To: design office
Subject: semi-automatic sample spotter for TLC rods

Lipid and bitumen laboratories put their samples on coated quartz rods by hand, and the doses vary with the operator. We want a bench-top, semi-automatic spotter that doses evenly. Each one is built to order for a single laboratory, about 40 a year, with syringe size and mains plug as the customer asks. Factory cost should stay below €2,400.

What it must fit:
- Ten rods, 0.9 mm thick (1.0 mm over the coating) and 152 mm long, at 8 mm pitch, spotted 25 mm from one end. They go on together, upright, into a tank of chloroform, hexane or methanol.
- Microlitre syringes of 0.5 to 10 µl, 60 mm stroke, barrels 6.5 to 8 mm. The plunger needs up to 10 N.

Targets:
- Doses from 0.02 µl with the 1 µl syringe, repeatable within 1 per cent; a full stroke within 15 s.
- The needle lands within 0.3 mm of the rod's middle and presses the coating with 0.05 N at most.
- The operator can spot one rod repeatedly, go on to the next without aiming, or go to any rod at will. The syringe stays where it is left.
- For filling and washing, the needle is at least 40 mm clear of the rods' ends and 60 mm above the bench.
- Without control box and cables, at most 400 mm wide, 350 mm deep and 360 mm high in every position. The whole weighs at most 7 kg.
- 12 V DC, 5 W at most; IEC 61010-1 applies.
- The control that the hand moves for every spot stands 100 N at its end.

We mill, turn and assemble in house. Outside we can buy casting, moulding, printing, sheet-metal work, grinding, heat treatment, plating, anodising, springs, circuit boards and catalogue parts.

---

**What decides the design**

With a 1 µl syringe, 0.02 µl is 1.2 mm of plunger travel, and 1 per cent of that is 12 µm. The rod is a weak spring: resting on a 130 mm window and touched 14 mm from its edge, it gives about 0.34 N/mm. The needle may therefore go only about 0.15 mm past first touch. These two numbers call for a fine screw and an adjustable hard stop.

**1. One motor for the dose, hands for the rest**

Motors for travel, swing and lift would add three drives and their control, against the €2,400 aim. Only the dose suffers from an unsteady hand, so only the plunger gets a motor.

**2. Getting the needle away from the rods**

- Lifting the syringe straight up leaves it dripping over the rods.
- Drawing the rods out on a tray adds their 152 mm to a 250 mm base: 402 mm, over the 350 mm limit.
- Swinging the syringe tower back about a rod above its needle sends the needle forward. At 29° of lean the tip is 51 mm in front of the rods and 74 mm above the bench.

The swing wins. The bridge that carries it stands on two uprights leaning forward 35°. Vertical ones under the bridge would stand in the holder's place.

**3. One lever stroke for swing and landing**

Two hubs carry a 10 mm crank rod, 8 mm off their axis, which runs in a fork of the carriage. The levers turn 135°, from the front over the top to the rear. The crank first brings the tower upright. Near its rear dead centre it hardly swings the tower and lets it down onto the rod. What swing remains runs along the rod, where it does no harm.

A sprung acetal pad rubs on each hub. About 24 N × 0.2 × 21.5 mm gives 0.1 N m each, against roughly 0.06 N m from the head's weight, so the levers stay put.

**4. Finding the next rod without aiming**

Hand-set detents would need an eye on every move. Instead, a wedge pin on the carriage travels in a toothed window behind it. Each stroke down and each stroke up pushes the head on by 4 mm, and a straight notch holds it before the needle lands. With the levers 48° into their swing a click marks the middle of a free lane: the head slides by hand to any rod, or comes down on the same one again. Plate and pin rub under load at every stroke, so they are 450 HB wear steel and O1 tool steel, greased.

**5. Landing within 0.3 mm**

- Wedge in notch: 3.0 in 3.1 mm, ±0.05 mm.
- Holder on its pins: 4.0 in 4.1 mm, ±0.05 mm.
- Tilt of the head: 0.04 mm play over 51 mm of bushes, at a needle 172 mm below the guide rod and 75 mm in front of the index plate, ±0.15 mm.

The sum is ±0.25 mm. Catalogue bushes can have 0.07 mm play, which would make it about ±0.35 mm, so they must be paired with the rod. A sleeve only as long as the carriage is wide (25 mm) would double the last item and miss. A 120 mm sleeve would bring the width over the levers to 403 mm. So the sleeve is 52 mm.

The guide rod is 10 mm thick: under the head's 5.5 N it sags 0.01 mm over 214 mm. A 6 mm rod would sag 0.08 mm, half the needle's allowance.

**6. Touching the coating gently**

The whole syringe drive floats on a size 9 ball guide and lands on a knurled M3 height screw, so the screw stops the tower and the needle only touches. At 0.1 mm past touch the rod presses back with 0.03 N. A relief spring carries 0.13 N/mm × 23 mm = 3.0 N of the tower's roughly 3.8 N. If the screw is set too low, the rod comes to rest on the plate and its coating takes under 1 N, not 3.8 N.

Plain bushes were the cheaper guide. With the weight 10 mm off a 29 mm guide they would rub with about 0.5 N, most of what is left to bring the tower down.

**7. Driving the plunger**

An M3 screw of 0.5 mm lead and a 200-step motor give 2.5 µm a step. A 2 mm lead would give 10 µm, nearly the whole 12 µm allowed.

The motor holds 16 mN m. At 20 per cent efficiency that is 2π × 0.016 / 0.0005 × 0.2 = 40 N. The screw pushes 26 mm behind the plunger and so presses the slider's bushes against their rods: at a friction of 0.2 they raise the 10 N needed to about 18 N. The screw locks itself, so there is no brake.

The screw stands behind the syringe. In line above the plunger it would add at least the 60 mm stroke to a 323 mm height and break the 360 mm limit. Nut play is taken up before each dose, which is measured on the way down.

**8. Holding the rods**

The holder is spot welded from stainless sheet, three layers in front and four at the rear, with no glue for the solvents to attack. Each rod centres itself on the edges of a 0.7 mm slot. Cover strips keep both ends in when the holder stands in the tank, front end down. The rear strip sits 2 mm higher, so a rod goes in without bending.

**9. Weight and hand loads**

The 200 × 250 × 12 mm base weighs 1.6 kg in aluminium. In steel it would weigh 4.7 kg and take the whole to about 9 kg.

100 N at a lever's end puts 4.3 N m into its root: 44 MPa in the 10 mm shank, against a yield of at least 190 MPa. The M6 stud must be tightened to about 3 N m so that the shoulder carries most of this; it begins to lift at 90 to 100 N. That leaves no margin: a wider shoulder must be worked out before release. At the end of travel the same load gives 6.1 N m / 21 mm = 290 N on a 3 mm stop pin, 41 MPa in shear and about 200 MPa in bending, little for a hardened pin.

An upright lever ends 227 mm above the bench. A level pull of 100 N there tips with 22.7 N m, and the unit's own weight holds against it with 7 N m at most. So the base is screwed to the bench through two 5.5 mm holes beside the stand, where a key reaches them from above. They lie 66 mm in front of the rear feet: 22.7 N m / 66 mm = 344 N, or 172 N on each M5 screw, even without the weight. Each order brings the two screws in the length that the bench needs, with washers and lock nuts.

**10. Supply, cables and control**

A bought, double-insulated adaptor keeps mains voltage out of the instrument. It has a Europlug; adaptors with other plugs are still to be chosen. Two motor phases take 2 × 0.2² × 24 = 1.9 W. One grey cable hangs in a free loop from head to box. A small board in the head gives the motor and each of three switches its own plug. In the box, sockets that take the same plug have the same pin-out, so swapped key leads only swap the keys' functions.

**Making, at 40 a year**

- Base, stand, bridge and head blocks: milled from 6061 plate and bar, anodised black. No moulds or castings to pay off.
- Hubs, levers, knurled nuts, pads, catch: turned. Both hubs are the same piece.
- Holder layers and stop strip: laser cut from 304 sheet.
- Index plate: laser cut, then milled. Index pin: turned, milled, hardened and ground.
- Guide, crank and tower rods: ground shafting with turned ends.
- Control box: printed in PA12.
- Bought: ball guide, motor, coupling, bearings, pressed-in bushes, switches, adaptor, syringe. All 18 frame screws are M5 × 16.

**Assembly**

1. Screw the index plate to the back wall, the wall to the bridge floor, and this stand to the base.
2. Build the carriage with its ball guide, lower block, adjuster, height screw and guide rod. Hold it in place and fit the cheeks.
3. Add springs, pads, hubs, crank rod and levers.
4. Build the tower aside, plug in all leads, then close its cover.
5. Stand the relief spring on its adjuster, lower the tower's rods into the lower block, and tighten the pinch screw. Fit the stop strip.
6. Clamp the syringe. Fit the locating plate and line it up in its oversize holes.
7. Plug in the box's leads with its floor beside the shell, then close it.
8. At the laboratory, screw the base to the bench. Draw the screws up only until the rubber feet begin to give, so that the base stays flat, and then set the height screw.

For a new syringe, the operator loosens two thumb screws and resets the height screw. A needle of another length may also need the stop strip moved in its slots. A 6.5 mm barrel sits 0.9 mm further left in its V than an 8 mm one, so the locating plate is then lined up again.

**Check against the brief**

| Target | Verdict |
|---|---|
| 400 × 350 × 360 mm | met: about 335 × 291 × 323 mm, levers and raised needle included; that leaves 59 mm of depth for the needle's guard |
| 7 kg | met: 6 kg |
| Needle 40 mm clear, 60 mm high | met: 51 and 74 mm |
| Ten rods, 8 mm pitch, spotted at 25 mm | met: ten slots at 8 mm, needle at 25 mm |
| Barrels 6.5 to 8 mm, 60 mm stroke | met: groove for 6.5 to 8.4 mm, 60 mm between switches |
| Next, same or any rod; stays put | met by layout; friction to be tested |
| Landing within 0.3 mm | ±0.25 mm from the plays with paired bushes; to be tested at all ten rods |
| 0.05 N on the coating | 0.03 N at 0.1 mm past touch; to be tested, as it needs level rods and a careful setting |
| Dose within 1 per cent | step of 2.5 µm is fine enough for 12 µm; to be tested |
| Stroke in 15 s at 10 N | 12 s at 5 mm/s; the screw's 18 N at that speed to be tested, and a stronger motor fitted if it fails |
| 12 V, 5 W | met: motor 1.9 W, logic under 0.3 W |
| 100 N by hand | lever shank and stop pin carry it; the lever's screwed joint has no margin and must be strengthened, then tested; a level pull that hard would tip a loose unit, so the base is screwed to the bench. The 2 mm cross pins on catch and slider are for finger force only |
| Solvents, IEC 61010-1 | missed as long as the raised needle has no guard; all else to be tested |
| €2,400 | not costed, prices and shop hours are still to be summed; one motor, stock material, the printed box and catalogue parts serve it |

Weak spots still open: the motor runs without an encoder, so lost steps show only at the end switches; if the dose test finds any, it needs one. There is no emergency stop; the power switch cuts the drive, and the risk assessment must show whether that is enough. The guides are open to dust; a cover or wipers are to be worked out. The raised needle stands 41 mm in front of the base, where a hand can meet it. That can't stay so: before release the raised tip needs a guard that leaves the holder's way free and opens only for filling, washing and a new syringe. This need is missed, and the model doesn't have the guard. The holder and the hand that carries it pass under the raised tip, and the tip swings through the same space at every stroke. Still to be worked out are a form that covers the tip from below as well as from the front, its hinge, and what keeps it shut while rods are spotted and changed.

design.py (build123d, millimetres) builds the pieces and their assembly, and ends with product, the parts list, where each made piece names the folder of its shop programs. Its other words: bodies: what moves as one, the first standing still; joins: how the copies of a body hold; joints: a tree, each at 0 in the pose drawn; holds_by: the pair that keeps a setting, or hand, or load; stops: copies that meet at the end of a range; loops: pins that close a linkage; couples: gears, screws, belts and cables; followers: pushed along until they touch; springs: their two ends; cables: drawn only; order: each copy with the way it comes from, and how far; show: about six seconds of the product at work; along: threaded on before the wire is fixed; pushed: stays until it is moved on; yearly: how many are made in a year; spec: the ratings, loads, sizes and flows of such a product; turn: leaves its place by turning; drives: what moves each axis; tools: tool points with their payload. Part 1 of 3:

FILE: design.py
"""Semi-automatic sample spotter for TLC rods: a stand, a bridge with two hand levers, a swinging syringe head and a control box."""
from collections import namedtuple
from math import asin, atan2, cos, degrees, hypot, radians, sin, sqrt, tan

from build123d import *


LOW = (Align.CENTER, Align.CENTER, Align.MIN)
HIGH = (Align.CENTER, Align.CENTER, Align.MAX)
LEFT, RIGHT, FRONT, REAR, DOWN, UP = (-1, 0, 0), (1, 0, 0), (0, -1, 0), (0, 1, 0), (0, 0, -1), (0, 0, 1)
SIDES = (-1, 1)
PITCH = {2: 0.4, 2.5: 0.45, 3: 0.5, 4: 0.7, 5: 0.8, 6: 1.0, 8: 1.25}
CLEAR = {2: 2.4, 2.5: 2.9, 3: 3.4, 4: 4.5, 5: 5.5}
LEAD_IN = 0.3
EDGE = 0.5
SHEET_EDGE = 0.2  # the rod holder's rims are broken by so much
RELIEF = 2  # of a thread at a shoulder
TIGHT, SLIP = 0.02, 0.04  # a dowel's hole is reamed so much under where it holds it, and so much over where it slips on

# Base and locating plate
FOOT_D, FOOT_H, FOOT_X, FOOT_Y = 14, 5, 88, 112
BASE_W, BASE_L, BASE_T = 200, 250, 12
BENCH_HOLES = [(side * 88, 46) for side in SIDES]  # for the screws that hold the base to the bench
BASE_TOP = FOOT_H + BASE_T
PLATE_FRONT, PLATE_REAR, PLATE_T = -121, 36, 7
PLATE_TOP = BASE_TOP + PLATE_T
STUDS = [(side * 89.5, y) for side in SIDES for y in (-97.5, -6.5)]
STUD_L, STUD_IN, STUD_HOLE = 20, 6, 6.5  # oversize holes let the plate be lined up
NUT_D, NUT_HEAD, NUT_NECK, NUT_H = 12, 3, 10, 9
FENCE_X, FENCE_D, FENCE_IN = 64.5, 4, 8
FRAME_SCREW, FRAME_GRIP, FRAME_TAP = 16, 6.5, 11  # M5 screws of stand and bridge

# Rod holder: slots for ten Chromarods of 0.9 x 152, 1.0 over their coating
STATION = 8
ROD_D, ROD_L, ROD_SLOT = 1.0, 152, 1.6
ROD_SEAT = 0.7  # a rod centres itself on the edges of this slot in the lower frame
SLOTS = [-44 + STATION * k for k in range(10)]
HOLDER_X, HOLDER_Y, HOLDER_L, HOLDER_T, COMB_T = -2.5, -39, 164, 0.7, 1.2
HOLDER_PLAY = 0.3  # the recess only shows the holder's place; two pins fix it
LOCATORS, LOCATOR_D, LOCATOR_L, LOCATOR_NOSE = [(44, side * 70) for side in SIDES], 4, 6, 1  # a conical nose leads the holder on
LOCATOR_SEAT = 3.97  # a press fit for bar ground h6
LOCATOR_HOLE, LOCATOR_SLOT = 4.1, 1.5  # a hole in front and a slot behind keep the rods within 0.05 of their stations
FINGER_NOTCH = (36, 12, 6.5)  # under the holder's front bar: width, depth, corner radius
ROOF_Y, ROD_ROOM = 73, (-76.5, 80)  # a rod goes in under the rear strip, is laid down and slides forward under the front one
RISER_T, RISER_SLOT = 2, 2.2  # the rear strip stands higher, so that no rod is bent on its way in
HOLDER_W, COMB_W, EARS_W, WINDOW_W, WINDOW_L = 130, 114, 170, 108, 130
FRONT_EAR, REAR_EAR, REAR_EAR_Y, EAR_R = 10, 6, 58, 2.5
MOUTH_W, MOUTH_L = 3.5, 4
HOLDER_Z = PLATE_TOP - HOLDER_T
ROD_AXIS = PLATE_TOP + sqrt(ROD_D ** 2 - ROD_SEAT ** 2) / 2

# Stand
STAND_W, STAND_Y, STAND_H, STAND_LEAN = 150, 59, 129, 35
UPRIGHT_T, UPRIGHT_D = 18, 38
UPRIGHT_X = (STAND_W - UPRIGHT_T) / 2
RAKE = tan(radians(STAND_LEAN))
FOOT_SCREWS = (6, 20)  # behind the uprights' toes
TOP_SCREWS = (-16, 0)
BAR_H, BAR_L = 30, STAND_W - 2 * UPRIGHT_T - 0.2
BAR_SCREWS = [(side * 35, 12) for side in SIDES]

# Bridge
BRIDGE_W, BRIDGE_TOP, BRIDGE_Z = 250, 212, BASE_TOP + STAND_H
CHEEK_T, CHEEK_FRONT, CHEEK_CHIN, CHEEK_BEVEL = 18, -73, 141, (5, 8)
SPAN = BRIDGE_W - 2 * CHEEK_T
FLOOR_FRONT, FLOOR_REAR, FLOOR_T, FLOOR_L = -32, 7, 12, SPAN - 0.4
WALL_Y, WALL_T, WALL_Z = -9, 10, BRIDGE_Z + FLOOR_T
WALL_FRONT, WALL_REAR, WALL_H = WALL_Y - WALL_T / 2, WALL_Y + WALL_T / 2, BRIDGE_TOP - WALL_Z
WALL_SCREWS = (-86, -44, 44, 86)
CHEEK_SCREWS, CHEEK_DOWELS = (165, 206), (174, 191)  # heights
DOWEL_D, DOWEL_L = 4, 20
WALL_POCKET = (170, 28, 7)  # room for the index pin
WALL_POCKET_Z = 188
SHAFT_D = 10
PIVOT_Y, PIVOT_Z = -46, 197
BUFFER_BORE, BUFFER = 9.5, 2.5  # O-rings stretched onto the guide rod

# Levers and crank
HUB_Y, HUB_Z = -48, 166
HUB_D, HUB_L, HUB_DRUM, HUB_CONE, HUB_GAP = 50, 28, 14, 22, 0.2
HUB_X = BRIDGE_W / 2 + HUB_GAP
JOURNAL_D, JOURNAL_L, HUB_BUSH = 31.95, 18, (32, 36, 16)
THROW = 8
LEVER_UP = 50
LEVER_SWING, LEVER_CLICK = 135, 48  # at the click the index pin lies in the middle of its lane
LEVER_D, LEVER_L, LEVER_STUD, LEVER_AT, LEVER_SINK = 10, 43, 8, 22, 0.7
HUB_SET = 10
CRANK_IN, FLAT, FLAT_L = 13.3, 0.5, 8
CRANK_L = 2 * (HUB_X + CRANK_IN)
STOP_R, STOP_D, STOP_L, STOP_IN, STOP_GROOVE = 21, 3, 8, 4.5, (3.4, 4)
PAD_R, PAD_ANGLE, PAD_D, PAD_L, PAD_HOLE = 21.5, 205, 4.9, 5, (5, 14)
PAD_FACE, PAD_CONE = 3, 30  # the right pad's nose drops into a dimple of its hub
PAD_NOSE, DIMPLE_DEPTH = ((PAD_D - face) / 2 * tan(radians(PAD_CONE)) for face in (PAD_FACE, 0))
PAD_SPRING = dict(wire=0.8, outer=4.6, active_coils=6, free_length=11.4, fitted_length=PAD_HOLE[1] + HUB_GAP - PAD_L)


def round_hub(radius, angle):
    """y, z of a point about the hubs' axis; the angle runs from the front over the top."""
    return HUB_Y - radius * cos(radians(angle)), HUB_Z + radius * sin(radians(angle))


# The crank first swings the tower upright. Passing its dead centre, it then lets the tower down along the needle.
CRANK_Y, CRANK_Z = round_hub(THROW, LEVER_UP)
FORK_OFFSET = HUB_Y + THROW - PIVOT_Y
CRANK_REACH = hypot(CRANK_Y - PIVOT_Y, CRANK_Z - PIVOT_Z)
CRANK_DEPTH = sqrt(CRANK_REACH ** 2 - FORK_OFFSET ** 2)
LEAN = degrees(atan2(PIVOT_Y - CRANK_Y, PIVOT_Z - CRANK_Z) + asin(FORK_OFFSET / CRANK_REACH))

# Index plate: the upper comb holds the stations, the lower one the half steps; depths count down from the guide rod
INDEX_W, INDEX_H, INDEX_T = 208, 52, 2
INDEX_Z = WALL_Z + 0.3
INDEX_SCREWS = [(side * 99.5, 198.5) for side in SIDES]
INDEX_LOW_SCREWS = [(x, 163) for x in (-65, -25, 25, 65)]
NOTCH_W, NOTCHES, FIRST_NOTCH = 3.1, 20, -76
RAMP, APEX = 35, 3.2  # both flanks of teeth and pin; a tooth's point lies so far right of its notch
TOOTH_H, BEVEL_H = (run / tan(radians(RAMP)) for run in (STATION - APEX - NOTCH_W / 2, APEX - NOTCH_W / 2))
UPPER_ROOT, LOWER_ROOT = 1, 18.2
UPPER_COMB = (-1.5, UPPER_ROOT, UPPER_ROOT + TOOTH_H)  # centre of the notch's end, root of the ramp, tip of the tooth
LOWER_COMB = (20.3, LOWER_ROOT, LOWER_ROOT - TOOTH_H)
INDEX_PIN, INDEX_SHANK, INDEX_NOSE, WEDGE_W, WEDGE_H = 5, 14.5, 9.5, 3, 4.8
INDEX_FLAT = (2, 4, 10)  # for its set screw: distance from the axis, start and end

# Head: y runs back from the plane of the tower rods, z up along them from the level of the guide rod
HEAD_X = HOLDER_X
TOWER_W, AXLE_Y = 25, 32
TOWER_ROD_D, TOWER_ROD_X, TOWER_ROD_L, ROD_OUT = 5, 8.75, 194, 3  # the rods' upper ends locate the cover
SYRINGE_Y, SCREW_Y, SPRING_Y = -12, 14, 2.5
SLEEVE_D, SLEEVE_SEAT, SLEEVE_L, SLEEVE_BUSH = 15.9, 16.05, 52, (10, 12, 12)
TOWER_BUSH = (5, 6, 7)
TRAVEL = (-SPAN / 2 + BUFFER + SLEEVE_L / 2 - HEAD_X, SPAN / 2 - BUFFER - SLEEVE_L / 2 - HEAD_X)
GUIDE_Z, GUIDE_TOP, GUIDE_FRONT = -96, -60, -6
PINCH_SCREW, PINCH_SCREW_L = (6.5, -81), 10
PINCH_SLIT, PINCH_ROOT = 1, -3  # from the lower block's rear through the right rod's bore
BOSS_R, TAIL_Y, TAIL_H, FORK_REAR, FORK_HEEL = 10.5, 60.5, 9, 47.5, (-35, 7.5)
LEG_Y, SHIN_REAR, SHIN_TOP, SHIN_Z = AXLE_Y - BOSS_R, 30, -66, -88
LEDGE_Z, LEDGE_TOP, LEDGE_FRONT, TONGUE_W, TONGUE_FRONT, CORNER_R = -54, -48, 3.5, 11, -2.5, 5.5
FORK_W, FORK_TOP, FORK_END = 13, -22, -32
RIDER_D, RIDER_FLANGE, RIDER_PLAY, CIRCLIP = 12.92, (16, 2.5), 0.1, (12.4, 1)  # the floating bush in the fork; DIN 471 groove
# The tower floats on a miniature ball guide of size 9 (MGN9C)
RAIL, RAIL_PITCH, RUNNER, RUNNER_HOLES, GUIDE_H = (9, 6.5, 55), 20, (20, 8, 28.9), (15, 10), 10
RACE, GUIDE_SEAT, GUIDE_PLAY, RUNNER_Z, RAIL_GRIP = (0.6, 1.2, 4.5), 1, 0.06, -76, 11.5  # a race's depth, width and height; rail and runner lie in seats
RAIL_Z, RAIL_ROOM = -70, 1  # the rail's middle hole, and the gap round the rail where it passes the ledge
RAIL_STOP_L = 8  # a set screw stands out of the rail's top hole, so that the rail can't run out of its runner
RUNNER_Y = LEG_Y + GUIDE_SEAT
RAIL_Y = RUNNER_Y - GUIDE_H
FLOAT_UP, FLOAT_DOWN, FLOAT_PIN = 3.3, -6.6, (25, -42)
STRIP_T, STRIP_SLOT, STRIP_TAIL, STRIP_SCREWS = 1.5, 4.6, 9.2, [(15.5, -13.5), (15.5, -22.5)]
STRIP_FRONT, STRIP_TOP, STRIP_Z, ARM_END, ARM_TOP = 3, -8, -28, 42, -12
STRIP_SET = 2  # the strip's slots set the tower's whole stroke so much higher or lower, to suit the syringe's length
ARM_Z = RIDER_FLANGE[0] / 2 - CRANK_DEPTH
HEIGHT_SCREW, HEIGHT_SCREW_L, KNURL = (9.5, 9), 16, (10, 2.5)  # M3, with a flat knurled head and a lock nut of that size
ADJUSTER_D, ADJUSTER_L, ADJUSTER_Z, ADJUSTER_RIM, ADJUSTER_SPIGOT = 5, 8.5, -45.5, (11, 2.5), (8.2, 5)
ADJUSTER_TOP = ADJUSTER_Z + ADJUSTER_RIM[1]
CLAMP_Z, CLAMP_TOP, CLAMP_FRONT, CLAMP_REAR = -31, -8.5, -16, 20.5
CLAMP_SIDE = TOWER_W / 2 + 0.5  # it holds the stop strip clear of the carriage
CLAMP_SCREW_Z, CLAMP_SET_Z, SPRING_POCKET = -19.5, -26, (10.2, 8)
RELIEF_SPRING = dict(wire=0.6, outer=9.6, active_coils=12, free_length=37.5, fitted_length=CLAMP_Z + SPRING_POCKET[1] - ADJUSTER_TOP)
VEE, VEE_R, VEE_LIP = 120, 3.1, 3  # the barrel's seat: angle, root radius, and the front flank's end left of the middle
GROOVE_RIGHT, GROOVE_REAR = 5.8, 4.8  # from the syringe's axis; the groove takes barrels of 6.5 to 8.4
LINER = (0.25, 6.4, 19)  # film between the V and the glass: thickness, width, height
THUMB_D, THUMB_HEAD, THUMB_SHANK, TIP_D, TIP_L = 8, 11, 12.5, 3, 1.5
SLIDER_Z, SLIDER_TOP, SLIDER_FRONT, SLIDER_REAR, LUG_T = 6.5, 26.5, -18, 7.5, 4
STROKE = (-9, 51)  # the syringe's 60
STRIKER_W, STRIKER_FRONT, STRIKER_TOP = 9, -3.5, 31
BUTTON_Z, BUTTON_D, BUTTON_T, BUTTON_SLOT, STEM_SLIT = 9.5, 9, 3.5, (4.2, 11), 4.8
CATCH_D, CATCH_NOSE, CATCH_STEM, CATCH_HEAD, CATCH_SCREW_Z = 7.95, (4, 2), 13, (11.5, 11.5), 22.5
CATCH_FLAT, CATCH_BAR_Z = (3, 17, 25.5), 33.5  # the flat's distance from the axis, its foot and its top
KEY_D, KEY_HEAD, KEY_SHANK = 6.5, 7, 9.3
PIN_D, UPPER_PIN_L, LOWER_PIN_L, LOWER_PIN = 2, 67, 84, (4.5, 28.2)
LEAD, LEAD_D, LEAD_END, LEAD_TOP = 0.5, 3, -38.5, 76.5
BEARING = (3, 7, 3, 8.1, 0.8)  # F683: bore, outside, width, flange, its thickness
SPACER_BORE, SPACER_D, RING_T, END_PLAY = 3.05, 4.3, 1, 0.03  # the nuts clamp both inner rings on a spacer, so no force of theirs passes the balls
SPACER_Z = CLAMP_Z - END_PLAY + BEARING[2] - BEARING[4]
SPACER_L = CLAMP_TOP + BEARING[4] - BEARING[2] - SPACER_Z
LEAD_THREADS = [(LEAD_END, CLAMP_Z - BEARING[4]), (CLAMP_TOP + BEARING[4], LEAD_TOP)]
DRIVE_NUT, NUT_SCREW_X = (23, 12, 6.5), 8.5
TOP_Z, TOP_SEAM, COVER_TOP, TOP_FRONT, TOP_REAR, TOP_SET_Z = 89, 101, 117.5, -5.5, 53, 94
SHELF_Z, SHELF_FRONT, ROOM_W, ROOM_FRONT, ROOM_REAR, ROOM_R, LID_T = 83, 2.7, 21, 3.5, 46, 2.6, 1.5  # it takes motors up to 20.3 square
MOTOR_W, MOTOR_L, MOTOR_Z, MOTOR_HOLES, MOTOR_PILOT, MOTOR_SHAFT = 20, 28, 86, 16, 15, (4, 8)  # NEMA 8
COUPLING_D, COUPLING_L, COUPLING_Z = 12, 14, 70
LEAD_HOLE, LEAD_HOLE_D, LEAD_LINER = (-7.4, 27.5), 6, (4, 6.1, 5)  # it passes the switches' plugs, and is then lined
GRIP_D, GRIP_SLEEVE, GRIP_FLANGE = 6, 6.5, (9, 1.5)  # the cover's screws squeeze the grommet onto the cable
COVER_SCREWS = [(side * TOWER_ROD_X, (ROOM_REAR + TOP_REAR) / 2) for side in SIDES]
HEAD_BOARD_W, HEAD_BOARD_Y, HEAD_BOARD_Z, HEAD_BOARD_NOTCH = 20, (25, 45.5), 88.5, 4.5
HEAD_BOARD_HOLE, HEAD_BOARD_HOLES, HEAD_BOSS = 2.2, [(-1.7, 28.3), (0, 42.9)], 5
HEAD_PLUGS = {"cable": (0, 33.2), "motor": (5.3, 27.8), "home": (6, 38), "end": (0, 38), "down": (-6, 38)}
HEAD_PITCH, HEAD_PLUG_H = 1.5, 4.5  # JST ZH
CLIP, CLIP_AT, CLIP_BORE = (5, 10, 10), (14, -19), 3.4  # holds the switches' leads clear of the slider
SWITCH_D, SWITCH_L, SWITCH_TIP, SWITCH_PRESS = 5, 17, 1.5, 0.7
FREE_TIP = SWITCH_TIP - SWITCH_PRESS
HOME_SWITCH_Y, END_SWITCH, DOWN_SWITCH = 0, (-7.5, 8), (7.5, 8)
SWITCH_BORE, TIP_HOLE, END_SET_Z, DOWN_SET_Z = 5.1, 3, -11.5, -18  # each switch slides into its bore, and a set screw holds it
BARREL_D, BARREL_END, FLANGE, FERRULE_END, NEEDLE_D, NEEDLE_TIP = 8, -87, (11.5, 5), -109, 0.63, -166.5
ROD_Z = TOP_SEAM + ROD_OUT - TOWER_ROD_L
LANDING = ROD_AXIS + ROD_D / 2 - PIVOT_Z - NEEDLE_TIP  # the height screw stops the tower as the needle touches; 0.1 lower, the rod's own spring gives 0.03 N

# Control box
BOX_X, BOX_Y, BOX_TURN = 223, -3, -30.5
BOX_W, BOX_L, BOX_FOOT, BOX_TOP, BOX_WALL, BOX_R, BOX_BLEND = 140, 100, 3, 40, 2.5, 3, 2
PANEL_SLOPE, PANEL_KINK, NOSE_LEAN = 10, 10, 2
PANEL_SEAM, PANEL_SEAM_Y = (126, 0.8, 0.5), 9
ROCKERS = [(-35, -23, 90), *((x, y, 0) for x in (1.5, 44) for y in (-6.5, -27.5))]  # x, y, turn
ROCKER_HOLE, ROCKER_BODY, TERMINAL_X = (19.5, 13.2), (19, 12.7, 11), 3.5  # the panel opening of 21 x 15 rockers
KNOB_Y, KNOB_Z, KNOB_D, KNOB_L = 3, 18, 10, 18
POT_BUSH, POT_BODY = 7, (9.5, 11, 7)
GLAND_HOLE, GLAND_Z, GREY_Y, BLACK_Y = 8, 16.5, 18, 33  # slots that the floor's tabs shut, so the cables go in with their plugs on
CORD_CLAMP, CORD_CLAMP_X, CORD_SQUEEZE = (10, 22, 5), -59.5, 0.5
CORD_CLAMP_Y = (GREY_Y + BLACK_Y) / 2
BOX_SCREWS = [(i * 62.5, j * 41.5) for i in SIDES for j in SIDES]
BOSS_D, PILOT_D, BOX_PLAY = 8, 2.3, 0.3
BOARD_X, BOARD_Y, BOARD_Z, BOARD_W, BOARD_L, BOARD_T = 8, 24, 13, 100, 40, 1.6
BOARD_HOLE, BOARD_HOLES = 3.2, [(x, y) for x in (-34, 46) for y in (-16, 16)]
PANEL_PLUGS = {"power": -25, "fill": -9, "dispense": 1, "wash": 11, "portion": 21, "dose": 33}  # along the board's front edge
PLUG_Y, PLUG_PITCH, PLUG_H = -16, 2, 6  # JST PH
POWER_PITCH, POWER_PLUG_H = 2.5, 10  # JST XH: the power switch's plug fits no key's socket, and no key's plug fits its socket
# The panel's leads are 145 to 185 long, so that the floor lies beside the upturned shell while they are plugged in. In the shut box each lies folded once
FOLD_Y, FOLD_R = -40, 3.5
FOLDS = {"power": (21, 8), "fill": (-52, 6.5), "dispense": (-47, 11), "wash": (-28, 6.5), "portion": (-14, 11), "dose": (-8, 6.5)}  # x of the fold, and height of the way back
GREY_D, BLACK_D, CORE_D = 4, 3, 1
ADAPTOR, ADAPTOR_AT = (64, 48, 42), (-335, 98)


# ---------------------------------------------------------------- holes

Bore = namedtuple("Bore", "kind at into d depth through pilot pitch head far eased", defaults=(False, None, None, None, False, False))


def drilled(at, into, d, depth, through=False, head=None, eased=False):
    """A plain hole; head is a counterbore's diameter and depth, and eased gives it a lead-in."""
    return Bore("drill", at, into, d, depth, through, head=head, eased=eased)


def tapped(at, into, d, depth, through=False, pilot=None, pitch=None, head=None):
    """A thread of that depth; pilot is how deep its core is drilled."""
    pitch = pitch or PITCH[d]
    return Bore("tap", at, into, d, depth, through, pilot or (depth if through else depth + 3 * pitch), pitch, head)


def reamed(at, into, d, depth, through=False, far=False, pilot=None):
    """An H7 hole with a lead-in, and with far another where it comes out."""
    return Bore("ream", at, into, d, depth, through, pilot or (depth if through else depth + 1), far=far, eased=True)


def for_frame_screw(at, into, thickness):
    return drilled(at, into, CLEAR[5], thickness, True, (9.5, thickness - FRAME_GRIP))


def core_of(bore):
    """The drill that goes before a tap or a reamer."""
    return round((bore.d - (bore.pitch if bore.kind == "tap" else 0.2 if bore.d > 4 else 0.1)) * 20 + 0.01) / 20


def cut(bores):
    """Takes holes out of the part that is being built."""
    for b in bores:
        with Locations(Plane(b.at, z_dir=b.into)):
            Cylinder(b.d / 2, b.depth, align=LOW, mode=Mode.SUBTRACT)
            if b.pilot and b.pilot > b.depth:
                Cylinder(core_of(b) / 2, b.pilot, align=LOW, mode=Mode.SUBTRACT)
            if b.head:
                Cylinder(b.head[0] / 2, b.head[1], align=LOW, mode=Mode.SUBTRACT)
            if b.eased:
                Cone(b.d / 2 + LEAD_IN, b.d / 2, LEAD_IN, align=LOW, mode=Mode.SUBTRACT)
            if b.far:
                with Locations((0, 0, b.depth)):
                    Cone(b.d / 2, b.d / 2 + LEAD_IN, LEAD_IN, align=HIGH, mode=Mode.SUBTRACT)


def slab(x0, x1, y0, y1, z0, z1, mode=Mode.ADD):
    """A block between these faces, in the part that is being built."""
    with Locations((x0, y0, z0)):
        Box(x1 - x0, y1 - y0, z1 - z0, align=Align.MIN, mode=mode)


def turned(profile):
    """A sketch for revolving about Z, from (radius, z) corners."""
    with BuildSketch(Plane.XZ) as section:
        Polygon(*profile, align=None)
    return section.sketch


def vertices_near(sketch, *points):
    return [min(sketch.vertices(), key=lambda v: hypot(v.X - x, v.Y - y)) for x, y in points]


# ---------------------------------------------------------------- base, holder and stand

BASE_HOLES = [
    *(tapped((x, y, BASE_T), DOWN, 4, STUD_IN + 1.5) for x, y in STUDS),
    *(reamed((side * FENCE_X, PLATE_REAR + FENCE_D / 2, BASE_T), DOWN, FENCE_D - TIGHT, FENCE_IN) for side in SIDES),
    *(for_frame_screw((side * UPRIGHT_X, STAND_Y + y, 0), UP, BASE_T) for side in SIDES for y in FOOT_SCREWS),
    *(for_frame_screw((x, STAND_Y + y, 0), UP, BASE_T) for x, y in BAR_SCREWS),
    *(drilled((x, y, BASE_T), DOWN, CLEAR[5], BASE_T, True) for x, y in BENCH_HOLES),
]


def make_base_plate():
    with BuildPart() as part:
        with BuildSketch():
            RectangleRounded(BASE_W, BASE_L, 1)
        extrude(amount=BASE_T)
        cut(BASE_HOLES)
    return part.part


def holder_outline(grow=0.0, run_out=0.0):
    """The holder frame with its four ears; grown, it is the recess that takes it."""
    front, ear = -HOLDER_L / 2 - run_out, REAR_EAR_Y + REAR_EAR
    half = [(EARS_W / 2, front), (EARS_W / 2, FRONT_EAR - HOLDER_L / 2), (HOLDER_W / 2, FRONT_EAR - HOLDER_L / 2), (HOLDER_W / 2, REAR_EAR_Y),
            (EARS_W / 2, REAR_EAR_Y), (EARS_W / 2, ear), (COMB_W / 2, ear), (COMB_W / 2, HOLDER_L / 2)]
    with BuildSketch() as outline:
        Polygon(*half, *((-x, y) for x, y in reversed(half)), align=None)
        fillet([v for v in outline.vertices() if abs(v.X) > EARS_W / 2 - 1], EAR_R)
        fillet(vertices_near(outline, *((side * x, y) for side in SIDES for x, y in (half[2], half[3], half[6], half[7]))), 1)
        if grow:
            offset(amount=grow)
    return outline.sketch


LOCATOR_Z, LOCATOR_IN = PLATE_T + LOCATOR_NOSE - LOCATOR_L, LOCATOR_L - LOCATOR_NOSE - HOLDER_T
PLATE_HOLES = [
    *(drilled((x, y, PLATE_T), DOWN, STUD_HOLE, PLATE_T, True) for x, y in STUDS),
    *(reamed((HOLDER_X + x, HOLDER_Y + y, PLATE_T - HOLDER_T), DOWN, LOCATOR_SEAT, LOCATOR_IN, pilot=LOCATOR_IN + 0.6) for x, y in LOCATORS),
]


def make_locating_plate():
    recess = Pos(HOLDER_X, HOLDER_Y, PLATE_T) * holder_outline(HOLDER_PLAY, run_out=5)
    with BuildPart() as part:
        with BuildSketch():
            with Locations((0, (PLATE_FRONT + PLATE_REAR) / 2)):
                RectangleRounded(BASE_W, PLATE_REAR - PLATE_FRONT, 1)
            with Locations((HOLDER_X, PLATE_FRONT)):
                RectangleRounded(FINGER_NOTCH[0], 2 * FINGER_NOTCH[1], FINGER_NOTCH[2], mode=Mode.SUBTRACT)
        extrude(amount=PLATE_T)
        extrude(recess, amount=HOLDER_T, dir=DOWN, mode=Mode.SUBTRACT)
        cut(PLATE_HOLES)
    return part.part


LOCATOR_PROFILE = [(0, 0), (LOCATOR_D / 2 - LEAD_IN, 0), (LOCATOR_D / 2, LEAD_IN), (LOCATOR_D / 2, LOCATOR_L - LOCATOR_NOSE), (LOCATOR_D / 2 - LOCATOR_NOSE, LOCATOR_L), (0, LOCATOR_L)]


def make_locating_pin():
    with BuildPart() as part:
        revolve(turned(LOCATOR_PROFILE), Axis.Z)
    return part.part


NUT_PROFILE = [(0, 0), (NUT_NECK / 2, 0), (NUT_NECK / 2, NUT_H - NUT_HEAD), (NUT_D / 2, NUT_H - NUT_HEAD), (NUT_D / 2, NUT_H - EDGE), (NUT_D / 2 - EDGE, NUT_H), (0, NUT_H)]
NUT_HOLES = [tapped((0, 0, 0), UP, 4, NUT_H, True)]


def make_knurled_nut():
    with BuildPart() as part:
        revolve(turned(NUT_PROFILE), Axis.Z)
        cut(NUT_HOLES)
    return part.part


def holder_openings(slot, ends, mouths=False, pin_hole=None):
    """The window, a slot for each rod between these ends, and the hole and slot for the pins."""
    mouth = [(ROD_SLOT / 2, -WINDOW_L / 2 - MOUTH_L), (MOUTH_W / 2, -WINDOW_L / 2), (MOUTH_W / 2, WINDOW_L / 2), (ROD_SLOT / 2, WINDOW_L / 2 + MOUTH_L)]
    with BuildSketch() as openings:
        RectangleRounded(WINDOW_W, WINDOW_L, 1)
        with Locations([(x, sum(ends) / 2) for x in SLOTS]):
            Rectangle(slot, ends[1] - ends[0])
        if mouths:
            with Locations([(x, 0) for x in SLOTS]):
                Polygon(*mouth, *((-x, -y) for x, y in mouth), align=None)
        if pin_hole:
            with Locations(LOCATORS[0]):
                Circle(pin_hole / 2)
            with Locations(LOCATORS[1]):
                SlotCenterToCenter(LOCATOR_SLOT, pin_hole, rotation=90)
    return openings.sketch


def make_holder_frame():
    outline, openings = holder_outline(), holder_openings(ROD_SEAT, ROD_ROOM, pin_hole=LOCATOR_HOLE)
    with BuildPart() as part:
        extrude(outline, amount=HOLDER_T, dir=UP)
        extrude(openings, amount=HOLDER_T, dir=UP, mode=Mode.SUBTRACT)
    return part.part


def make_comb_frame():
    openings = holder_openings(ROD_SLOT, ROD_ROOM, True, CLEAR[4])
    with BuildPart() as part:
        with BuildSketch():
            RectangleRounded(COMB_W, HOLDER_L, 1)
        extrude(amount=COMB_T)
        extrude(openings, amount=COMB_T, dir=UP, mode=Mode.SUBTRACT)
    return part.part


def holder_bar(thickness, slot, ends):
    """A further layer on one of the comb frame's bars."""
    openings = holder_openings(slot, ends, True)
    with BuildPart() as part:
        with BuildSketch():
            with Locations((0, (HOLDER_L + WINDOW_L) / 4)):
                RectangleRounded(COMB_W, (HOLDER_L - WINDOW_L) / 2, 1)
        extrude(amount=thickness)
        extrude(openings, amount=thickness, dir=UP, mode=Mode.SUBTRACT)
    return part.part


def make_rear_comb():
    return holder_bar(RISER_T, RISER_SLOT, ROD_ROOM)


def make_cover_strip():
    # two of them keep the rods in when the holder stands in the tank
    return holder_bar(HOLDER_T, ROD_SLOT, (-ROOF_Y, ROOF_Y))


def raked(height):
    """The side view of the stand up to that height, from its toe."""
    return [(0, 0), (UPRIGHT_D, 0), (UPRIGHT_D - height * RAKE, height), (-height * RAKE, height)]


UPRIGHT_HOLES = [*(tapped((0, y, 0), UP, 5, FRAME_TAP) for y in FOOT_SCREWS), *(tapped((0, y - STAND_Y, STAND_H), DOWN, 5, FRAME_TAP) for y in TOP_SCREWS)]


def make_upright():
    with BuildPart() as part:
        with BuildSketch(Plane.YZ):
            Polygon(*raked(STAND_H), align=None)
        extrude(amount=UPRIGHT_T / 2, both=True)
        cut(UPRIGHT_HOLES)
    return part.part


BAR_HOLES = [tapped((x, y, 0), UP, 5, FRAME_TAP) for x, y in BAR_SCREWS]


def make_cross_bar():
    with BuildPart() as part:
        with BuildSketch(Plane.YZ):
            Polygon(*raked(BAR_H), align=None)
        extrude(amount=BAR_L / 2, both=True)
        cut(BAR_HOLES)
    return part.part


# ---------------------------------------------------------------- bridge

FLOOR_HOLES = [
    *(for_frame_screw((side * UPRIGHT_X, y, FLOOR_T), DOWN, FLOOR_T) for side in SIDES for y in TOP_SCREWS),
    *(for_frame_screw((x, WALL_Y, 0), UP, FLOOR_T) for x in WALL_SCREWS),
]


def make_bridge_floor():
    with BuildPart() as part:
        slab(-FLOOR_L / 2, FLOOR_L / 2, FLOOR_FRONT, FLOOR_REAR, 0, FLOOR_T)
        cut(FLOOR_HOLES)
    return part.part


WALL_HOLES = [
    *(tapped((x, 0, 0), UP, 5, FRAME_TAP) for x in WALL_SCREWS),
    *(tapped((side * SPAN / 2, 0, z - WALL_Z), (-side, 0, 0), 5, FRAME_TAP) for side in SIDES for z in CHEEK_SCREWS),
    *(reamed((side * SPAN / 2, 0, z - WALL_Z), (-side, 0, 0), DOWEL_D - TIGHT, DOWEL_L / 2 + 1) for side in SIDES for z in CHEEK_DOWELS),
    *(tapped((x, -WALL_T / 2, z - WALL_Z), REAR, 3, 5.5) for x, z in INDEX_SCREWS + INDEX_LOW_SCREWS),
]


def make_back_wall():
    with BuildPart() as part:
        Box(SPAN, WALL_T, WALL_H, align=LOW)
        with BuildSketch(Plane.XZ.offset(WALL_T / 2)):
            with Locations((0, WALL_POCKET_Z - WALL_Z)):
                RectangleRounded(*WALL_POCKET[:2], 5.5)
        extrude(amount=-WALL_POCKET[2], mode=Mode.SUBTRACT)
        cut(WALL_HOLES)
    return part.part


INDEX_HOLES = [drilled((x, z - INDEX_Z, INDEX_T), DOWN, CLEAR[3], INDEX_T, True) for x, z in INDEX_SCREWS + INDEX_LOW_SCREWS]


def make_index_plate():
    # the combs and the crank rod run greased
    level = PIVOT_Z - INDEX_Z
    lane = level - (UPPER_COMB[2] + LOWER_COMB[2]) / 2
    # the window runs on by a buffer ring's thickness at each end, so that the rings stop the head and its pin strikes nothing
    left, right = (HEAD_X + t + side * (NOTCH_W / 2 + BUFFER) for t, side in zip(TRAVEL, SIDES))
    with BuildPart() as part:
        with BuildSketch() as plate:
            with Locations((0, INDEX_H / 2)):
                RectangleRounded(INDEX_W, INDEX_H, 2)
            # the lane in which the head slides freely while the levers stand at their click
            with Locations(((left + right) / 2, lane)):
                Rectangle(right - left, LOWER_COMB[2] - UPPER_COMB[2], mode=Mode.SUBTRACT)
            for first, depths in ((FIRST_NOTCH, UPPER_COMB), (FIRST_NOTCH + STATION / 2, LOWER_COMB)):
                end, root, tip = (level - d for d in depths)
                notches = [HEAD_X + first + STATION * k for k in range(NOTCHES)]
                back = tip + (BEVEL_H if end > tip else -BEVEL_H)
                ramp = [(0, tip), (0, root), (-NOTCH_W / 2, root), (APEX - STATION, tip)]
                bevel = [(0, tip), (APEX, tip), (NOTCH_W / 2, back), (0, back)]
                with Locations([(x, (end + lane) / 2) for x in notches]):
                    SlotCenterToCenter(abs(end - lane), NOTCH_W, rotation=90, mode=Mode.SUBTRACT)
                for corners in (ramp, bevel):
                    with Locations([(x, 0) for x in notches if all(left < x + dx < right for dx, _ in corners)]):
                        Polygon(*(corners if end > tip else corners[::-1]), align=None, mode=Mode.SUBTRACT)
                # the last notch of each comb is open to the right end, where the head stops stepping
                start = notches[-1] - NOTCH_W / 2
                with Locations(((start + right) / 2, (end + lane) / 2)):
                    RectangleRounded(right - start, abs(end - lane) + NOTCH_W, NOTCH_W / 2, mode=Mode.SUBTRACT)
        extrude(amount=INDEX_T)
        cut(INDEX_HOLES)
    return part.part


def cheek_holes(side):
    """A cheek's origin lies on its inner face, on the hubs' axis."""
    out, inward, face = (side, 0, 0), (-side, 0, 0), side * CHEEK_T
    pad_y, pad_z = round_hub(PAD_R, PAD_ANGLE)
    return [
        reamed((0, PIVOT_Y - HUB_Y, PIVOT_Z - HUB_Z), out, SHAFT_D, CHEEK_T, True),
        *(reamed((0, WALL_Y - HUB_Y, z - HUB_Z), out, DOWEL_D + SLIP, DOWEL_L / 2) for z in CHEEK_DOWELS),
        *(for_frame_screw((face, WALL_Y - HUB_Y, z - HUB_Z), inward, CHEEK_T) for z in CHEEK_SCREWS),
        drilled((face, pad_y - HUB_Y, pad_z - HUB_Z), inward, *PAD_HOLE),
        tapped((face / 2, PIVOT_Y - HUB_Y, BRIDGE_TOP - HUB_Z), DOWN, 5, BRIDGE_TOP - PIVOT_Z - 3, True),
    ]


def cheek(side):
    outline = [(CHEEK_FRONT, CHEEK_CHIN), (FLOOR_FRONT, BRIDGE_Z), (FLOOR_REAR, BRIDGE_Z), (FLOOR_REAR, WALL_Z), (WALL_REAR + 2, BRIDGE_TOP),
               (CHEEK_FRONT + CHEEK_BEVEL[0], BRIDGE_TOP), (CHEEK_FRONT, BRIDGE_TOP - CHEEK_BEVEL[1])]
    spare = degrees((STOP_GROOVE[0] - STOP_D) / 2 / STOP_R)
    with BuildPart() as part:
        with BuildSketch(Plane.YZ):
            Polygon(*((y - HUB_Y, z - HUB_Z) for y, z in outline), align=None)
            Circle(HUB_BUSH[1] / 2, mode=Mode.SUBTRACT)
        extrude(amount=CHEEK_T, dir=(side, 0, 0))
        chamfer(part.edges().filter_by(GeomType.CIRCLE), LEAD_IN)
        # the groove whose ends stop the levers
        with BuildSketch(Plane.YZ.offset(side * CHEEK_T)):
            with BuildLine(mode=Mode.PRIVATE) as path:
                CenterArc((0, 0), STOP_R, 180 - LEVER_UP - LEVER_SWING + spare, LEVER_SWING - 2 * spare)
            SlotArc(path.edges()[0], STOP_GROOVE[0])
        extrude(amount=STOP_GROOVE[1], dir=(-side, 0, 0), mode=Mode.SUBTRACT)
        cut(cheek_holes(side))
    return part.part


def make_left_cheek():
    return cheek(-1)


def make_right_cheek():
    return cheek(1)


def rod_profile(d, length):
    return [(0, 0), (d / 2 - EDGE, 0), (d / 2, EDGE), (d / 2, length - EDGE), (d / 2 - EDGE, length), (0, length)]


def make_guide_rod():
    with BuildPart() as part:
        revolve(turned(rod_profile(SHAFT_D, BRIDGE_W)), Axis.Z)
    return part.part


def make_crank_rod():
    with BuildPart() as part:
        revolve(turned(rod_profile(SHAFT_D, CRANK_L)), Axis.Z)
        # flats for the hubs' set screws
        for z in (0, CRANK_L - FLAT_L):
            slab(SHAFT_D / 2 - FLAT, SHAFT_D, -SHAFT_D, SHAFT_D, z, z + FLAT_L, Mode.SUBTRACT)
    return part.part


CONE_SLOPE = tan(radians(HUB_CONE))
HUB_PROFILE = [(0, -JOURNAL_L), (JOURNAL_D / 2 - EDGE, -JOURNAL_L), (JOURNAL_D / 2, EDGE - JOURNAL_L), (JOURNAL_D / 2, 0), (HUB_D / 2 - LEAD_IN, 0), (HUB_D / 2, LEAD_IN),
               (HUB_D / 2, HUB_DRUM), (HUB_D / 2 - (HUB_L - HUB_DRUM - 1) * CONE_SLOPE, HUB_L - 1), (HUB_D / 2 - (HUB_L - HUB_DRUM) * CONE_SLOPE - 1, HUB_L), (0, HUB_L)]
LEVER_WAY = Vector(cos(radians(HUB_CONE)), 0, sin(radians(HUB_CONE)))
LEVER_SPOT = Vector(HUB_D / 2 - (LEVER_AT - HUB_DRUM) * CONE_SLOPE, 0, LEVER_AT)
LEVER_SEAT = LEVER_SPOT - LEVER_WAY * LEVER_SINK
HUB_HOLES = [
    reamed((THROW, 0, -JOURNAL_L), UP, SHAFT_D, JOURNAL_L + CRANK_IN + 0.2, pilot=JOURNAL_L + CRANK_IN + 0.8),
    reamed((STOP_R, 0, 0), UP, STOP_D - TIGHT, STOP_IN),
    tapped((HUB_D / 2, 0, HUB_SET), LEFT, 5, HUB_D / 2 - THROW - 3, True),
    tapped(tuple(LEVER_SPOT), tuple(-LEVER_WAY), 6, LEVER_STUD + LEVER_SINK + 1.2, pilot=LEVER_STUD + LEVER_SINK + 2.9, head=(LEVER_D + 0.5, LEVER_SINK)),
]
DIMPLE = Vector(PAD_R, 0, 0).rotate(Axis.Z, LEVER_UP + LEVER_CLICK - PAD_ANGLE)


def make_hub():
    with BuildPart() as part:
        revolve(turned(HUB_PROFILE), Axis.Z)
        cut(HUB_HOLES)
        with Locations(DIMPLE):
            Cone(PAD_D / 2, 0, DIMPLE_DEPTH, align=LOW, mode=Mode.SUBTRACT)
    return part.part


def stud_profile(d, length):
    """A threaded end under z = 0, with its chamfer and its relief."""
    root = round(d / 2 - 0.7 * PITCH[d], 1)
    return [(0, -length), (root, -length), (d / 2, d / 2 - root - length), (d / 2, -RELIEF), (root, -RELIEF), (root, 0)]


LEVER_PROFILE = [*stud_profile(6, LEVER_STUD), (LEVER_D / 2, 0), (LEVER_D / 2, LEVER_L - 1), (LEVER_D / 2 - 1, LEVER_L), (0, LEVER_L)]


def make_lever():
    # screwed onto its shoulder with thread lock
    with BuildPart() as part:
        revolve(turned(LEVER_PROFILE), Axis.Z)
    return part.part


PAD_PROFILE = [(0, 0), (PAD_D / 2, 0), (PAD_D / 2, PAD_L - PAD_NOSE), (PAD_FACE / 2, PAD_L), (0, PAD_L)]


def make_friction_pad():
    with BuildPart() as part:
        revolve(turned(PAD_PROFILE), Axis.Z)
    return part.part


def tube(bore, outside, length):
    with BuildPart() as part:
        Cylinder(outside / 2, length, align=LOW)
        Cylinder(bore / 2, length, align=LOW, mode=Mode.SUBTRACT)
    return part.part


def coil(spring):
    return tube(spring["outer"] - 2 * spring["wire"], spring["outer"], spring["fitted_length"])


def make_friction_spring():
    return coil(PAD_SPRING)


# ---------------------------------------------------------------- carriage

HALF = TOWER_W / 2
INDEX_PIN_Y = TAIL_Y - INDEX_SHANK
INDEX_SET_Y = INDEX_PIN_Y + sum(INDEX_FLAT[1:]) / 2
RUNNER_SCREWS = [(i * RUNNER_HOLES[0] / 2, RUNNER_Z + j * RUNNER_HOLES[1] / 2) for i in SIDES for j in SIDES]
RUNNER_SEAT_TOP = RUNNER_Z + RUNNER[2] / 2 + 4
WINDOW_X, WINDOW_FRONT, WINDOW_Z = RAIL[0] / 2 + RAIL_ROOM, RAIL_Y - RAIL_ROOM, (LEDGE_Z - CORNER_R - 1, LEDGE_TOP + CORNER_R + 1)
CARRIAGE_HOLES = [
    reamed((HALF, AXLE_Y, 0), LEFT, 16, TOWER_W, True),
    reamed((HALF, *FLOAT_PIN), LEFT, DOWEL_D - TIGHT, 7),
    reamed((0, TAIL_Y, 0), FRONT, INDEX_PIN, INDEX_SHANK),
    tapped((HALF, INDEX_SET_Y, 0), LEFT, 3, HALF - 1.5, True),
    *(drilled((x, RUNNER_Y, z), REAR, CLEAR[3], SHIN_REAR - RUNNER_Y, True) for x, z in RUNNER_SCREWS),
    tapped((0, SPRING_Y, LEDGE_TOP), DOWN, ADJUSTER_D, LEDGE_TOP - LEDGE_Z, True),
    tapped((*HEIGHT_SCREW, LEDGE_TOP), DOWN, 3, LEDGE_TOP - LEDGE_Z, True),
]


def make_carriage():
    heel, bevel = FORK_HEEL
    inside = [(SHIN_REAR, SHIN_TOP), (FORK_REAR, -TAIL_H / 2), (LEG_Y, LEDGE_TOP), (LEG_Y, LEDGE_Z)]
    with BuildPart() as part:
        with BuildSketch(Plane.YZ) as side:
            Polygon((LEG_Y, SHIN_Z), (SHIN_REAR, SHIN_Z), inside[0], (FORK_REAR - bevel, heel - bevel), (FORK_REAR, heel), inside[1], (TAIL_Y, -TAIL_H / 2), (TAIL_Y, TAIL_H / 2),
                    (AXLE_Y + 7, BOSS_R), (LEG_Y, BOSS_R), inside[2], (TONGUE_FRONT, LEDGE_TOP), (TONGUE_FRONT, LEDGE_Z), inside[3], align=None)
            fillet(vertices_near(side, *inside), CORNER_R)
            fillet(vertices_near(side, (LEG_Y, BOSS_R)), BOSS_R)
            # the fork in which the crank rod runs
            with Locations((AXLE_Y + FORK_OFFSET, (FORK_TOP + FORK_END) / 2)):
                SlotCenterToCenter(FORK_TOP - FORK_END, FORK_W, rotation=90, mode=Mode.SUBTRACT)
        extrude(amount=HALF, both=True)
        chamfer([edge for face in part.faces().filter_by(Axis.X) for edge in face.inner_wires()[0].edges()], LEAD_IN)
        # the ledge passes between the tower rods as a tongue
        slab(TONGUE_W / 2, HALF, TONGUE_FRONT, LEDGE_FRONT, *WINDOW_Z, Mode.SUBTRACT)
        slab(-HALF, -TONGUE_W / 2, TONGUE_FRONT, LEG_Y, *WINDOW_Z, Mode.SUBTRACT)
        # the window through which the rail rises
        slab(-HALF, WINDOW_X, WINDOW_FRONT, LEG_Y, *WINDOW_Z, Mode.SUBTRACT)
        # the runner's seat
        with BuildSketch(Plane.XZ.offset(-LEG_Y)):
            with Locations((0, SHIN_Z)):
                RectangleRounded(RUNNER[0] + GUIDE_PLAY, 2 * (RUNNER_SEAT_TOP - SHIN_Z), 3.5)
        extrude(amount=GUIDE_SEAT, both=True, mode=Mode.SUBTRACT)
        cut(CARRIAGE_HOLES)
    return part.part


INDEX_PIN_PROFILE = [(0, 0), (INDEX_PIN / 2 - EDGE, 0), (INDEX_PIN / 2, EDGE), (INDEX_PIN / 2, INDEX_SHANK + INDEX_NOSE), (0, INDEX_SHANK + INDEX_NOSE)]


def make_index_pin():
    # its edge slides off a tooth's point to one side or the other, wherever the head was left
    shoulder = WEDGE_H / 2 - WEDGE_W / 2 / tan(radians(RAMP))
    half = [(WEDGE_W / 2, -shoulder), (WEDGE_W / 2, shoulder), (0, WEDGE_H / 2)]
    with BuildPart() as part:
        revolve(turned(INDEX_PIN_PROFILE), Axis.Z)
        with BuildSketch(Plane.XY.offset(INDEX_SHANK)):
            Circle(INDEX_PIN)
            Polygon(*half, *((-x, -y) for x, y in half), align=None, mode=Mode.SUBTRACT)
        extrude(amount=INDEX_NOSE, mode=Mode.SUBTRACT)
        slab(INDEX_FLAT[0], INDEX_PIN, -INDEX_PIN, INDEX_PIN, *INDEX_FLAT[1:], Mode.SUBTRACT)
    return part.part


SLEEVE_PROFILE = [(0, -SLEEVE_L / 2), (SLEEVE_D / 2, -SLEEVE_L / 2), (SLEEVE_D / 2, -HALF - 0.5), (SLEEVE_SEAT / 2, -HALF), (SLEEVE_SEAT / 2, HALF),
                  (SLEEVE_D / 2, HALF + 0.5), (SLEEVE_D / 2, SLEEVE_L / 2 - LEAD_IN), (SLEEVE_D / 2 - LEAD_IN, SLEEVE_L / 2), (0, SLEEVE_L / 2)]
SLEEVE_HOLES = [reamed((0, 0, SLEEVE_L / 2), DOWN, SLEEVE_BUSH[1], SLEEVE_L, True, far=True)]


def make_sleeve():
    with BuildPart() as part:
        revolve(turned(SLEEVE_PROFILE), Axis.Z)
        cut(SLEEVE_HOLES)
    return part.part


RIDER_END = HALF + RIDER_PLAY
RIDER_PROFILE = [(0, -RIDER_END - RIDER_FLANGE[1]), (RIDER_FLANGE[0] / 2, -RIDER_END - RIDER_FLANGE[1]), (RIDER_FLANGE[0] / 2, -RIDER_END), (RIDER_D / 2, -RIDER_END), (RIDER_D / 2, RIDER_END),
                 (CIRCLIP[0] / 2, RIDER_END), (CIRCLIP[0] / 2, RIDER_END + 1.1), (RIDER_D / 2, RIDER_END + 1.1), (RIDER_D / 2, RIDER_END + 1.9), (RIDER_D / 2 - LEAD_IN, RIDER_END + 2.2), (0, RIDER_END + 2.2)]
RIDER_HOLES = [reamed((0, 0, RIDER_END + 2.2), DOWN, SHAFT_D + 0.05, 2 * RIDER_END + 2.2 + RIDER_FLANGE[1], True, far=True)]


def make_fork_bush():
    with BuildPart() as part:
        revolve(turned(RIDER_PROFILE), Axis.Z)
        cut(RIDER_HOLES)
    return part.part


ADJUSTER_H = ADJUSTER_RIM[1] + ADJUSTER_SPIGOT[1]
ADJUSTER_PROFILE = [*stud_profile(ADJUSTER_D, ADJUSTER_L), (ADJUSTER_RIM[0] / 2, 0), (ADJUSTER_RIM[0] / 2, ADJUSTER_RIM[1]), (ADJUSTER_SPIGOT[0] / 2, ADJUSTER_RIM[1]),
                    (ADJUSTER_SPIGOT[0] / 2, ADJUSTER_H - EDGE), (ADJUSTER_SPIGOT[0] / 2 - EDGE, ADJUSTER_H), (0, ADJUSTER_H)]


def make_spring_adjuster():
    # turned by its knurl until the tower rests on the height screw with about 0.7 N; the spring's load keeps it
    with BuildPart() as part:
        revolve(turned(ADJUSTER_PROFILE), Axis.Z)
    return part.part


def make_relief_spring():
    return coil(RELIEF_SPRING)


def make_stop_strip():
    # its arm rides on the fork bush's flange, which carries the tower until the needle is over the rod
    # it is set so that the tower lands on the height screw as the crank passes its dead centre
    y, z = FLOAT_PIN
    front, rear, foot = y - STRIP_TAIL / 2, y + STRIP_TAIL / 2, z - FLOAT_UP - DOWEL_D / 2 - 3
    with BuildPart() as part:
        with BuildSketch() as strip:
            Polygon((STRIP_FRONT, STRIP_TOP), (STRIP_FRONT, STRIP_Z), (front, STRIP_Z), (front, foot), (rear, foot), (rear, ARM_Z), (ARM_END, ARM_Z), (ARM_END, ARM_TOP),
                    (y, ARM_TOP), (front, STRIP_TOP), align=None)
            fillet(strip.vertices(), 2)
            # slots for its two screws, and one over the needle-down switch's set screw
            with Locations(*STRIP_SCREWS, (DOWN_SWITCH[1], DOWN_SET_Z)):
                SlotCenterToCenter(2 * STRIP_SET, CLEAR[3], rotation=90, mode=Mode.SUBTRACT)
            with Locations((y, z - (FLOAT_UP + FLOAT_DOWN) / 2)):
                SlotOverall(FLOAT_UP - FLOAT_DOWN + DOWEL_D, STRIP_SLOT, rotation=90, mode=Mode.SUBTRACT)
        extrude(amount=STRIP_T)
    return part.part


# ---------------------------------------------------------------- floating tower

def make_tower_rod():
    with BuildPart() as part:
        revolve(turned(rod_profile(TOWER_ROD_D, TOWER_ROD_L)), Axis.Z)
    return part.part


GUIDE_REAR = RAIL_Y + GUIDE_SEAT

ROD_SHOULDER = GUIDE_TOP - ROD_Z - EDGE + 0.1  # a rod's chamfer stops on the step where the reamer ends
RAIL_SCREW_HOLES = [drilled((0, GUIDE_FRONT, z), REAR, CLEAR[4], RAIL_Y - GUIDE_FRONT, True, (7.5, RAIL_Y - GUIDE_FRONT - RAIL_GRIP)) for z in (RAIL_Z - RAIL_PITCH, RAIL_Z)]
LOWER_HOLES = [
    *(reamed((side * TOWER_ROD_X, 0, GUIDE_TOP), DOWN, TOWER_ROD_D, ROD_SHOULDER, pilot=GUIDE_TOP - ROD_Z + 1) for side in SIDES),
    tapped((HALF, *PINCH_SCREW), LEFT, 3, PINCH_SCREW_L + 1, head=(CLEAR[3], HALF - TOWER_ROD_X)),
    *RAIL_SCREW_HOLES,
]


def make_lower_block():
    seat = (RAIL[0] + GUIDE_PLAY) / 2
    with BuildPart() as part:
        slab(-HALF, HALF, GUIDE_FRONT, GUIDE_REAR, GUIDE_Z, GUIDE_TOP)
        # the rail's seat
        slab(-seat, seat, RAIL_Y, GUIDE_REAR, GUIDE_Z, GUIDE_TOP, Mode.SUBTRACT)
        # the rods are pushed home in their bores, and the side screw draws this slit shut on the right one
        slab(TOWER_ROD_X - PINCH_SLIT / 2, TOWER_ROD_X + PINCH_SLIT / 2, PINCH_ROOT, GUIDE_REAR, GUIDE_Z, GUIDE_TOP, Mode.SUBTRACT)
        cut(LOWER_HOLES)
    return part.part


def thumb_hole(side, z):
    return tapped((side, SYRINGE_Y, z), LEFT, 4, side - 2, True)


CLAMP_H = CLAMP_TOP - CLAMP_Z
CLAMP_HOLES = [
    *(reamed((side * TOWER_ROD_X, 0, CLAMP_TOP), DOWN, TOWER_ROD_D, CLAMP_H, True) for side in SIDES),
    reamed((0, SCREW_Y, CLAMP_TOP), DOWN, BEARING[1], CLAMP_H, True, far=True),
    drilled((*END_SWITCH, CLAMP_Z), UP, SWITCH_BORE, CLAMP_H, True, eased=True),
    # the needle-down switch stands on the floor of its bore, which fixes its tripping point; a pin through the tip's hole pushes it out
    drilled((*DOWN_SWITCH, CLAMP_TOP), DOWN, SWITCH_BORE, CLAMP_H - FREE_TIP, eased=True),
    drilled((*DOWN_SWITCH, CLAMP_Z), UP, TIP_HOLE, FREE_TIP, True),
    tapped((-CLAMP_SIDE, END_SWITCH[1], END_SET_Z), RIGHT, 3, CLAMP_SIDE + END_SWITCH[0] - 1.5, True),
    tapped((CLAMP_SIDE, DOWN_SWITCH[1], DOWN_SET_Z), LEFT, 3, CLAMP_SIDE - DOWN_SWITCH[0] - 1.5, True),
    drilled((0, SPRING_Y, CLAMP_Z), UP, *SPRING_POCKET),
    *(tapped((side * TOWER_ROD_X, CLAMP_FRONT, CLAMP_SET_Z), REAR, 3, -CLAMP_FRONT - 1.5, True) for side in SIDES),
    thumb_hole(CLAMP_SIDE, CLAMP_SCREW_Z),
    *(tapped((CLAMP_SIDE, y, z), LEFT, 3, 5.8) for y, z in STRIP_SCREWS),
]


def barrel_groove():
    """The groove about the syringe's axis. Its left wall is a lined V, into which the thumb screw presses the barrel."""
    slope, front = tan(radians(VEE / 2)), CLAMP_FRONT - SYRINGE_Y - 1
    root = -(BARREL_D / 2 + LINER[0]) / sin(radians(VEE / 2))
    corners = [(root, 0), (root + GROOVE_REAR / slope, GROOVE_REAR), (GROOVE_RIGHT, GROOVE_REAR)]
    with BuildSketch() as groove:
        Polygon((GROOVE_RIGHT, front), *corners[::-1], (-VEE_LIP, (root + VEE_LIP) * slope), (-VEE_LIP, front), align=None)
        fillet(vertices_near(groove, *corners), VEE_R)
    return groove.sketch


def make_clamp_block():
    groove = Pos(0, SYRINGE_Y, CLAMP_Z) * barrel_groove()
    with BuildPart() as part:
        slab(-CLAMP_SIDE, CLAMP_SIDE, CLAMP_FRONT, CLAMP_REAR, CLAMP_Z, CLAMP_TOP)
        extrude(groove, amount=CLAMP_H, dir=UP, mode=Mode.SUBTRACT)
        cut(CLAMP_HOLES)
    return part.part


def make_lead_screw():
    # ground bar: it stays plain in the bearings, and a die head cuts both ends
    with BuildPart() as part:
        with Locations((0, 0, LEAD_END)):
            Cylinder(LEAD_D / 2, LEAD_TOP - LEAD_END, align=LOW)
        chamfer(part.edges().filter_by(GeomType.CIRCLE), LEAD_IN)
    return part.part


SPACER_PROFILE = [(0, 0), (SPACER_D / 2, 0), (SPACER_D / 2, SPACER_L), (0, SPACER_L)]
SPACER_HOLES = [drilled((0, 0, SPACER_L), DOWN, SPACER_BORE, SPACER_L, True)]


def make_bearing_spacer():
    with BuildPart() as part:
        revolve(turned(SPACER_PROFILE), Axis.Z)
        cut(SPACER_HOLES)
    return part.part


def head_profile(d, length):
    return [(d / 2, 0), (d / 2, length - 0.8), (d / 2 - 0.8, length), (0, length)]


KEY_PROFILE = [*stud_profile(3, KEY_SHANK), *head_profile(KEY_D, KEY_HEAD)]


def make_key_screw():
    with BuildPart() as part:
        revolve(turned(KEY_PROFILE), Axis.Z)
    return part.part


LUG_TOP = SLIDER_Z + LUG_T
SLIDER_HOLES = [
    *(reamed((side * TOWER_ROD_X, 0, SLIDER_TOP), DOWN, TOWER_BUSH[1], SLIDER_TOP - SLIDER_Z, True, far=True) for side in SIDES),
    reamed((0, SYRINGE_Y, SLIDER_TOP), DOWN, 8, SLIDER_TOP - BUTTON_Z - BUTTON_SLOT[0] + 0.5),
    drilled((0, SCREW_Y, SLIDER_Z), UP, 5, LUG_T, True),
    *(tapped((side * NUT_SCREW_X, SCREW_Y, SLIDER_Z), UP, 2, LUG_T, True) for side in SIDES),
    thumb_hole(HALF, CATCH_SCREW_Z),
    tapped((-HALF, SYRINGE_Y, CATCH_SCREW_Z), RIGHT, 3, HALF - 3, True),
    drilled((STRIKER_W / 2, *LOWER_PIN), LEFT, PIN_D + 0.05, STRIKER_W, True),
]
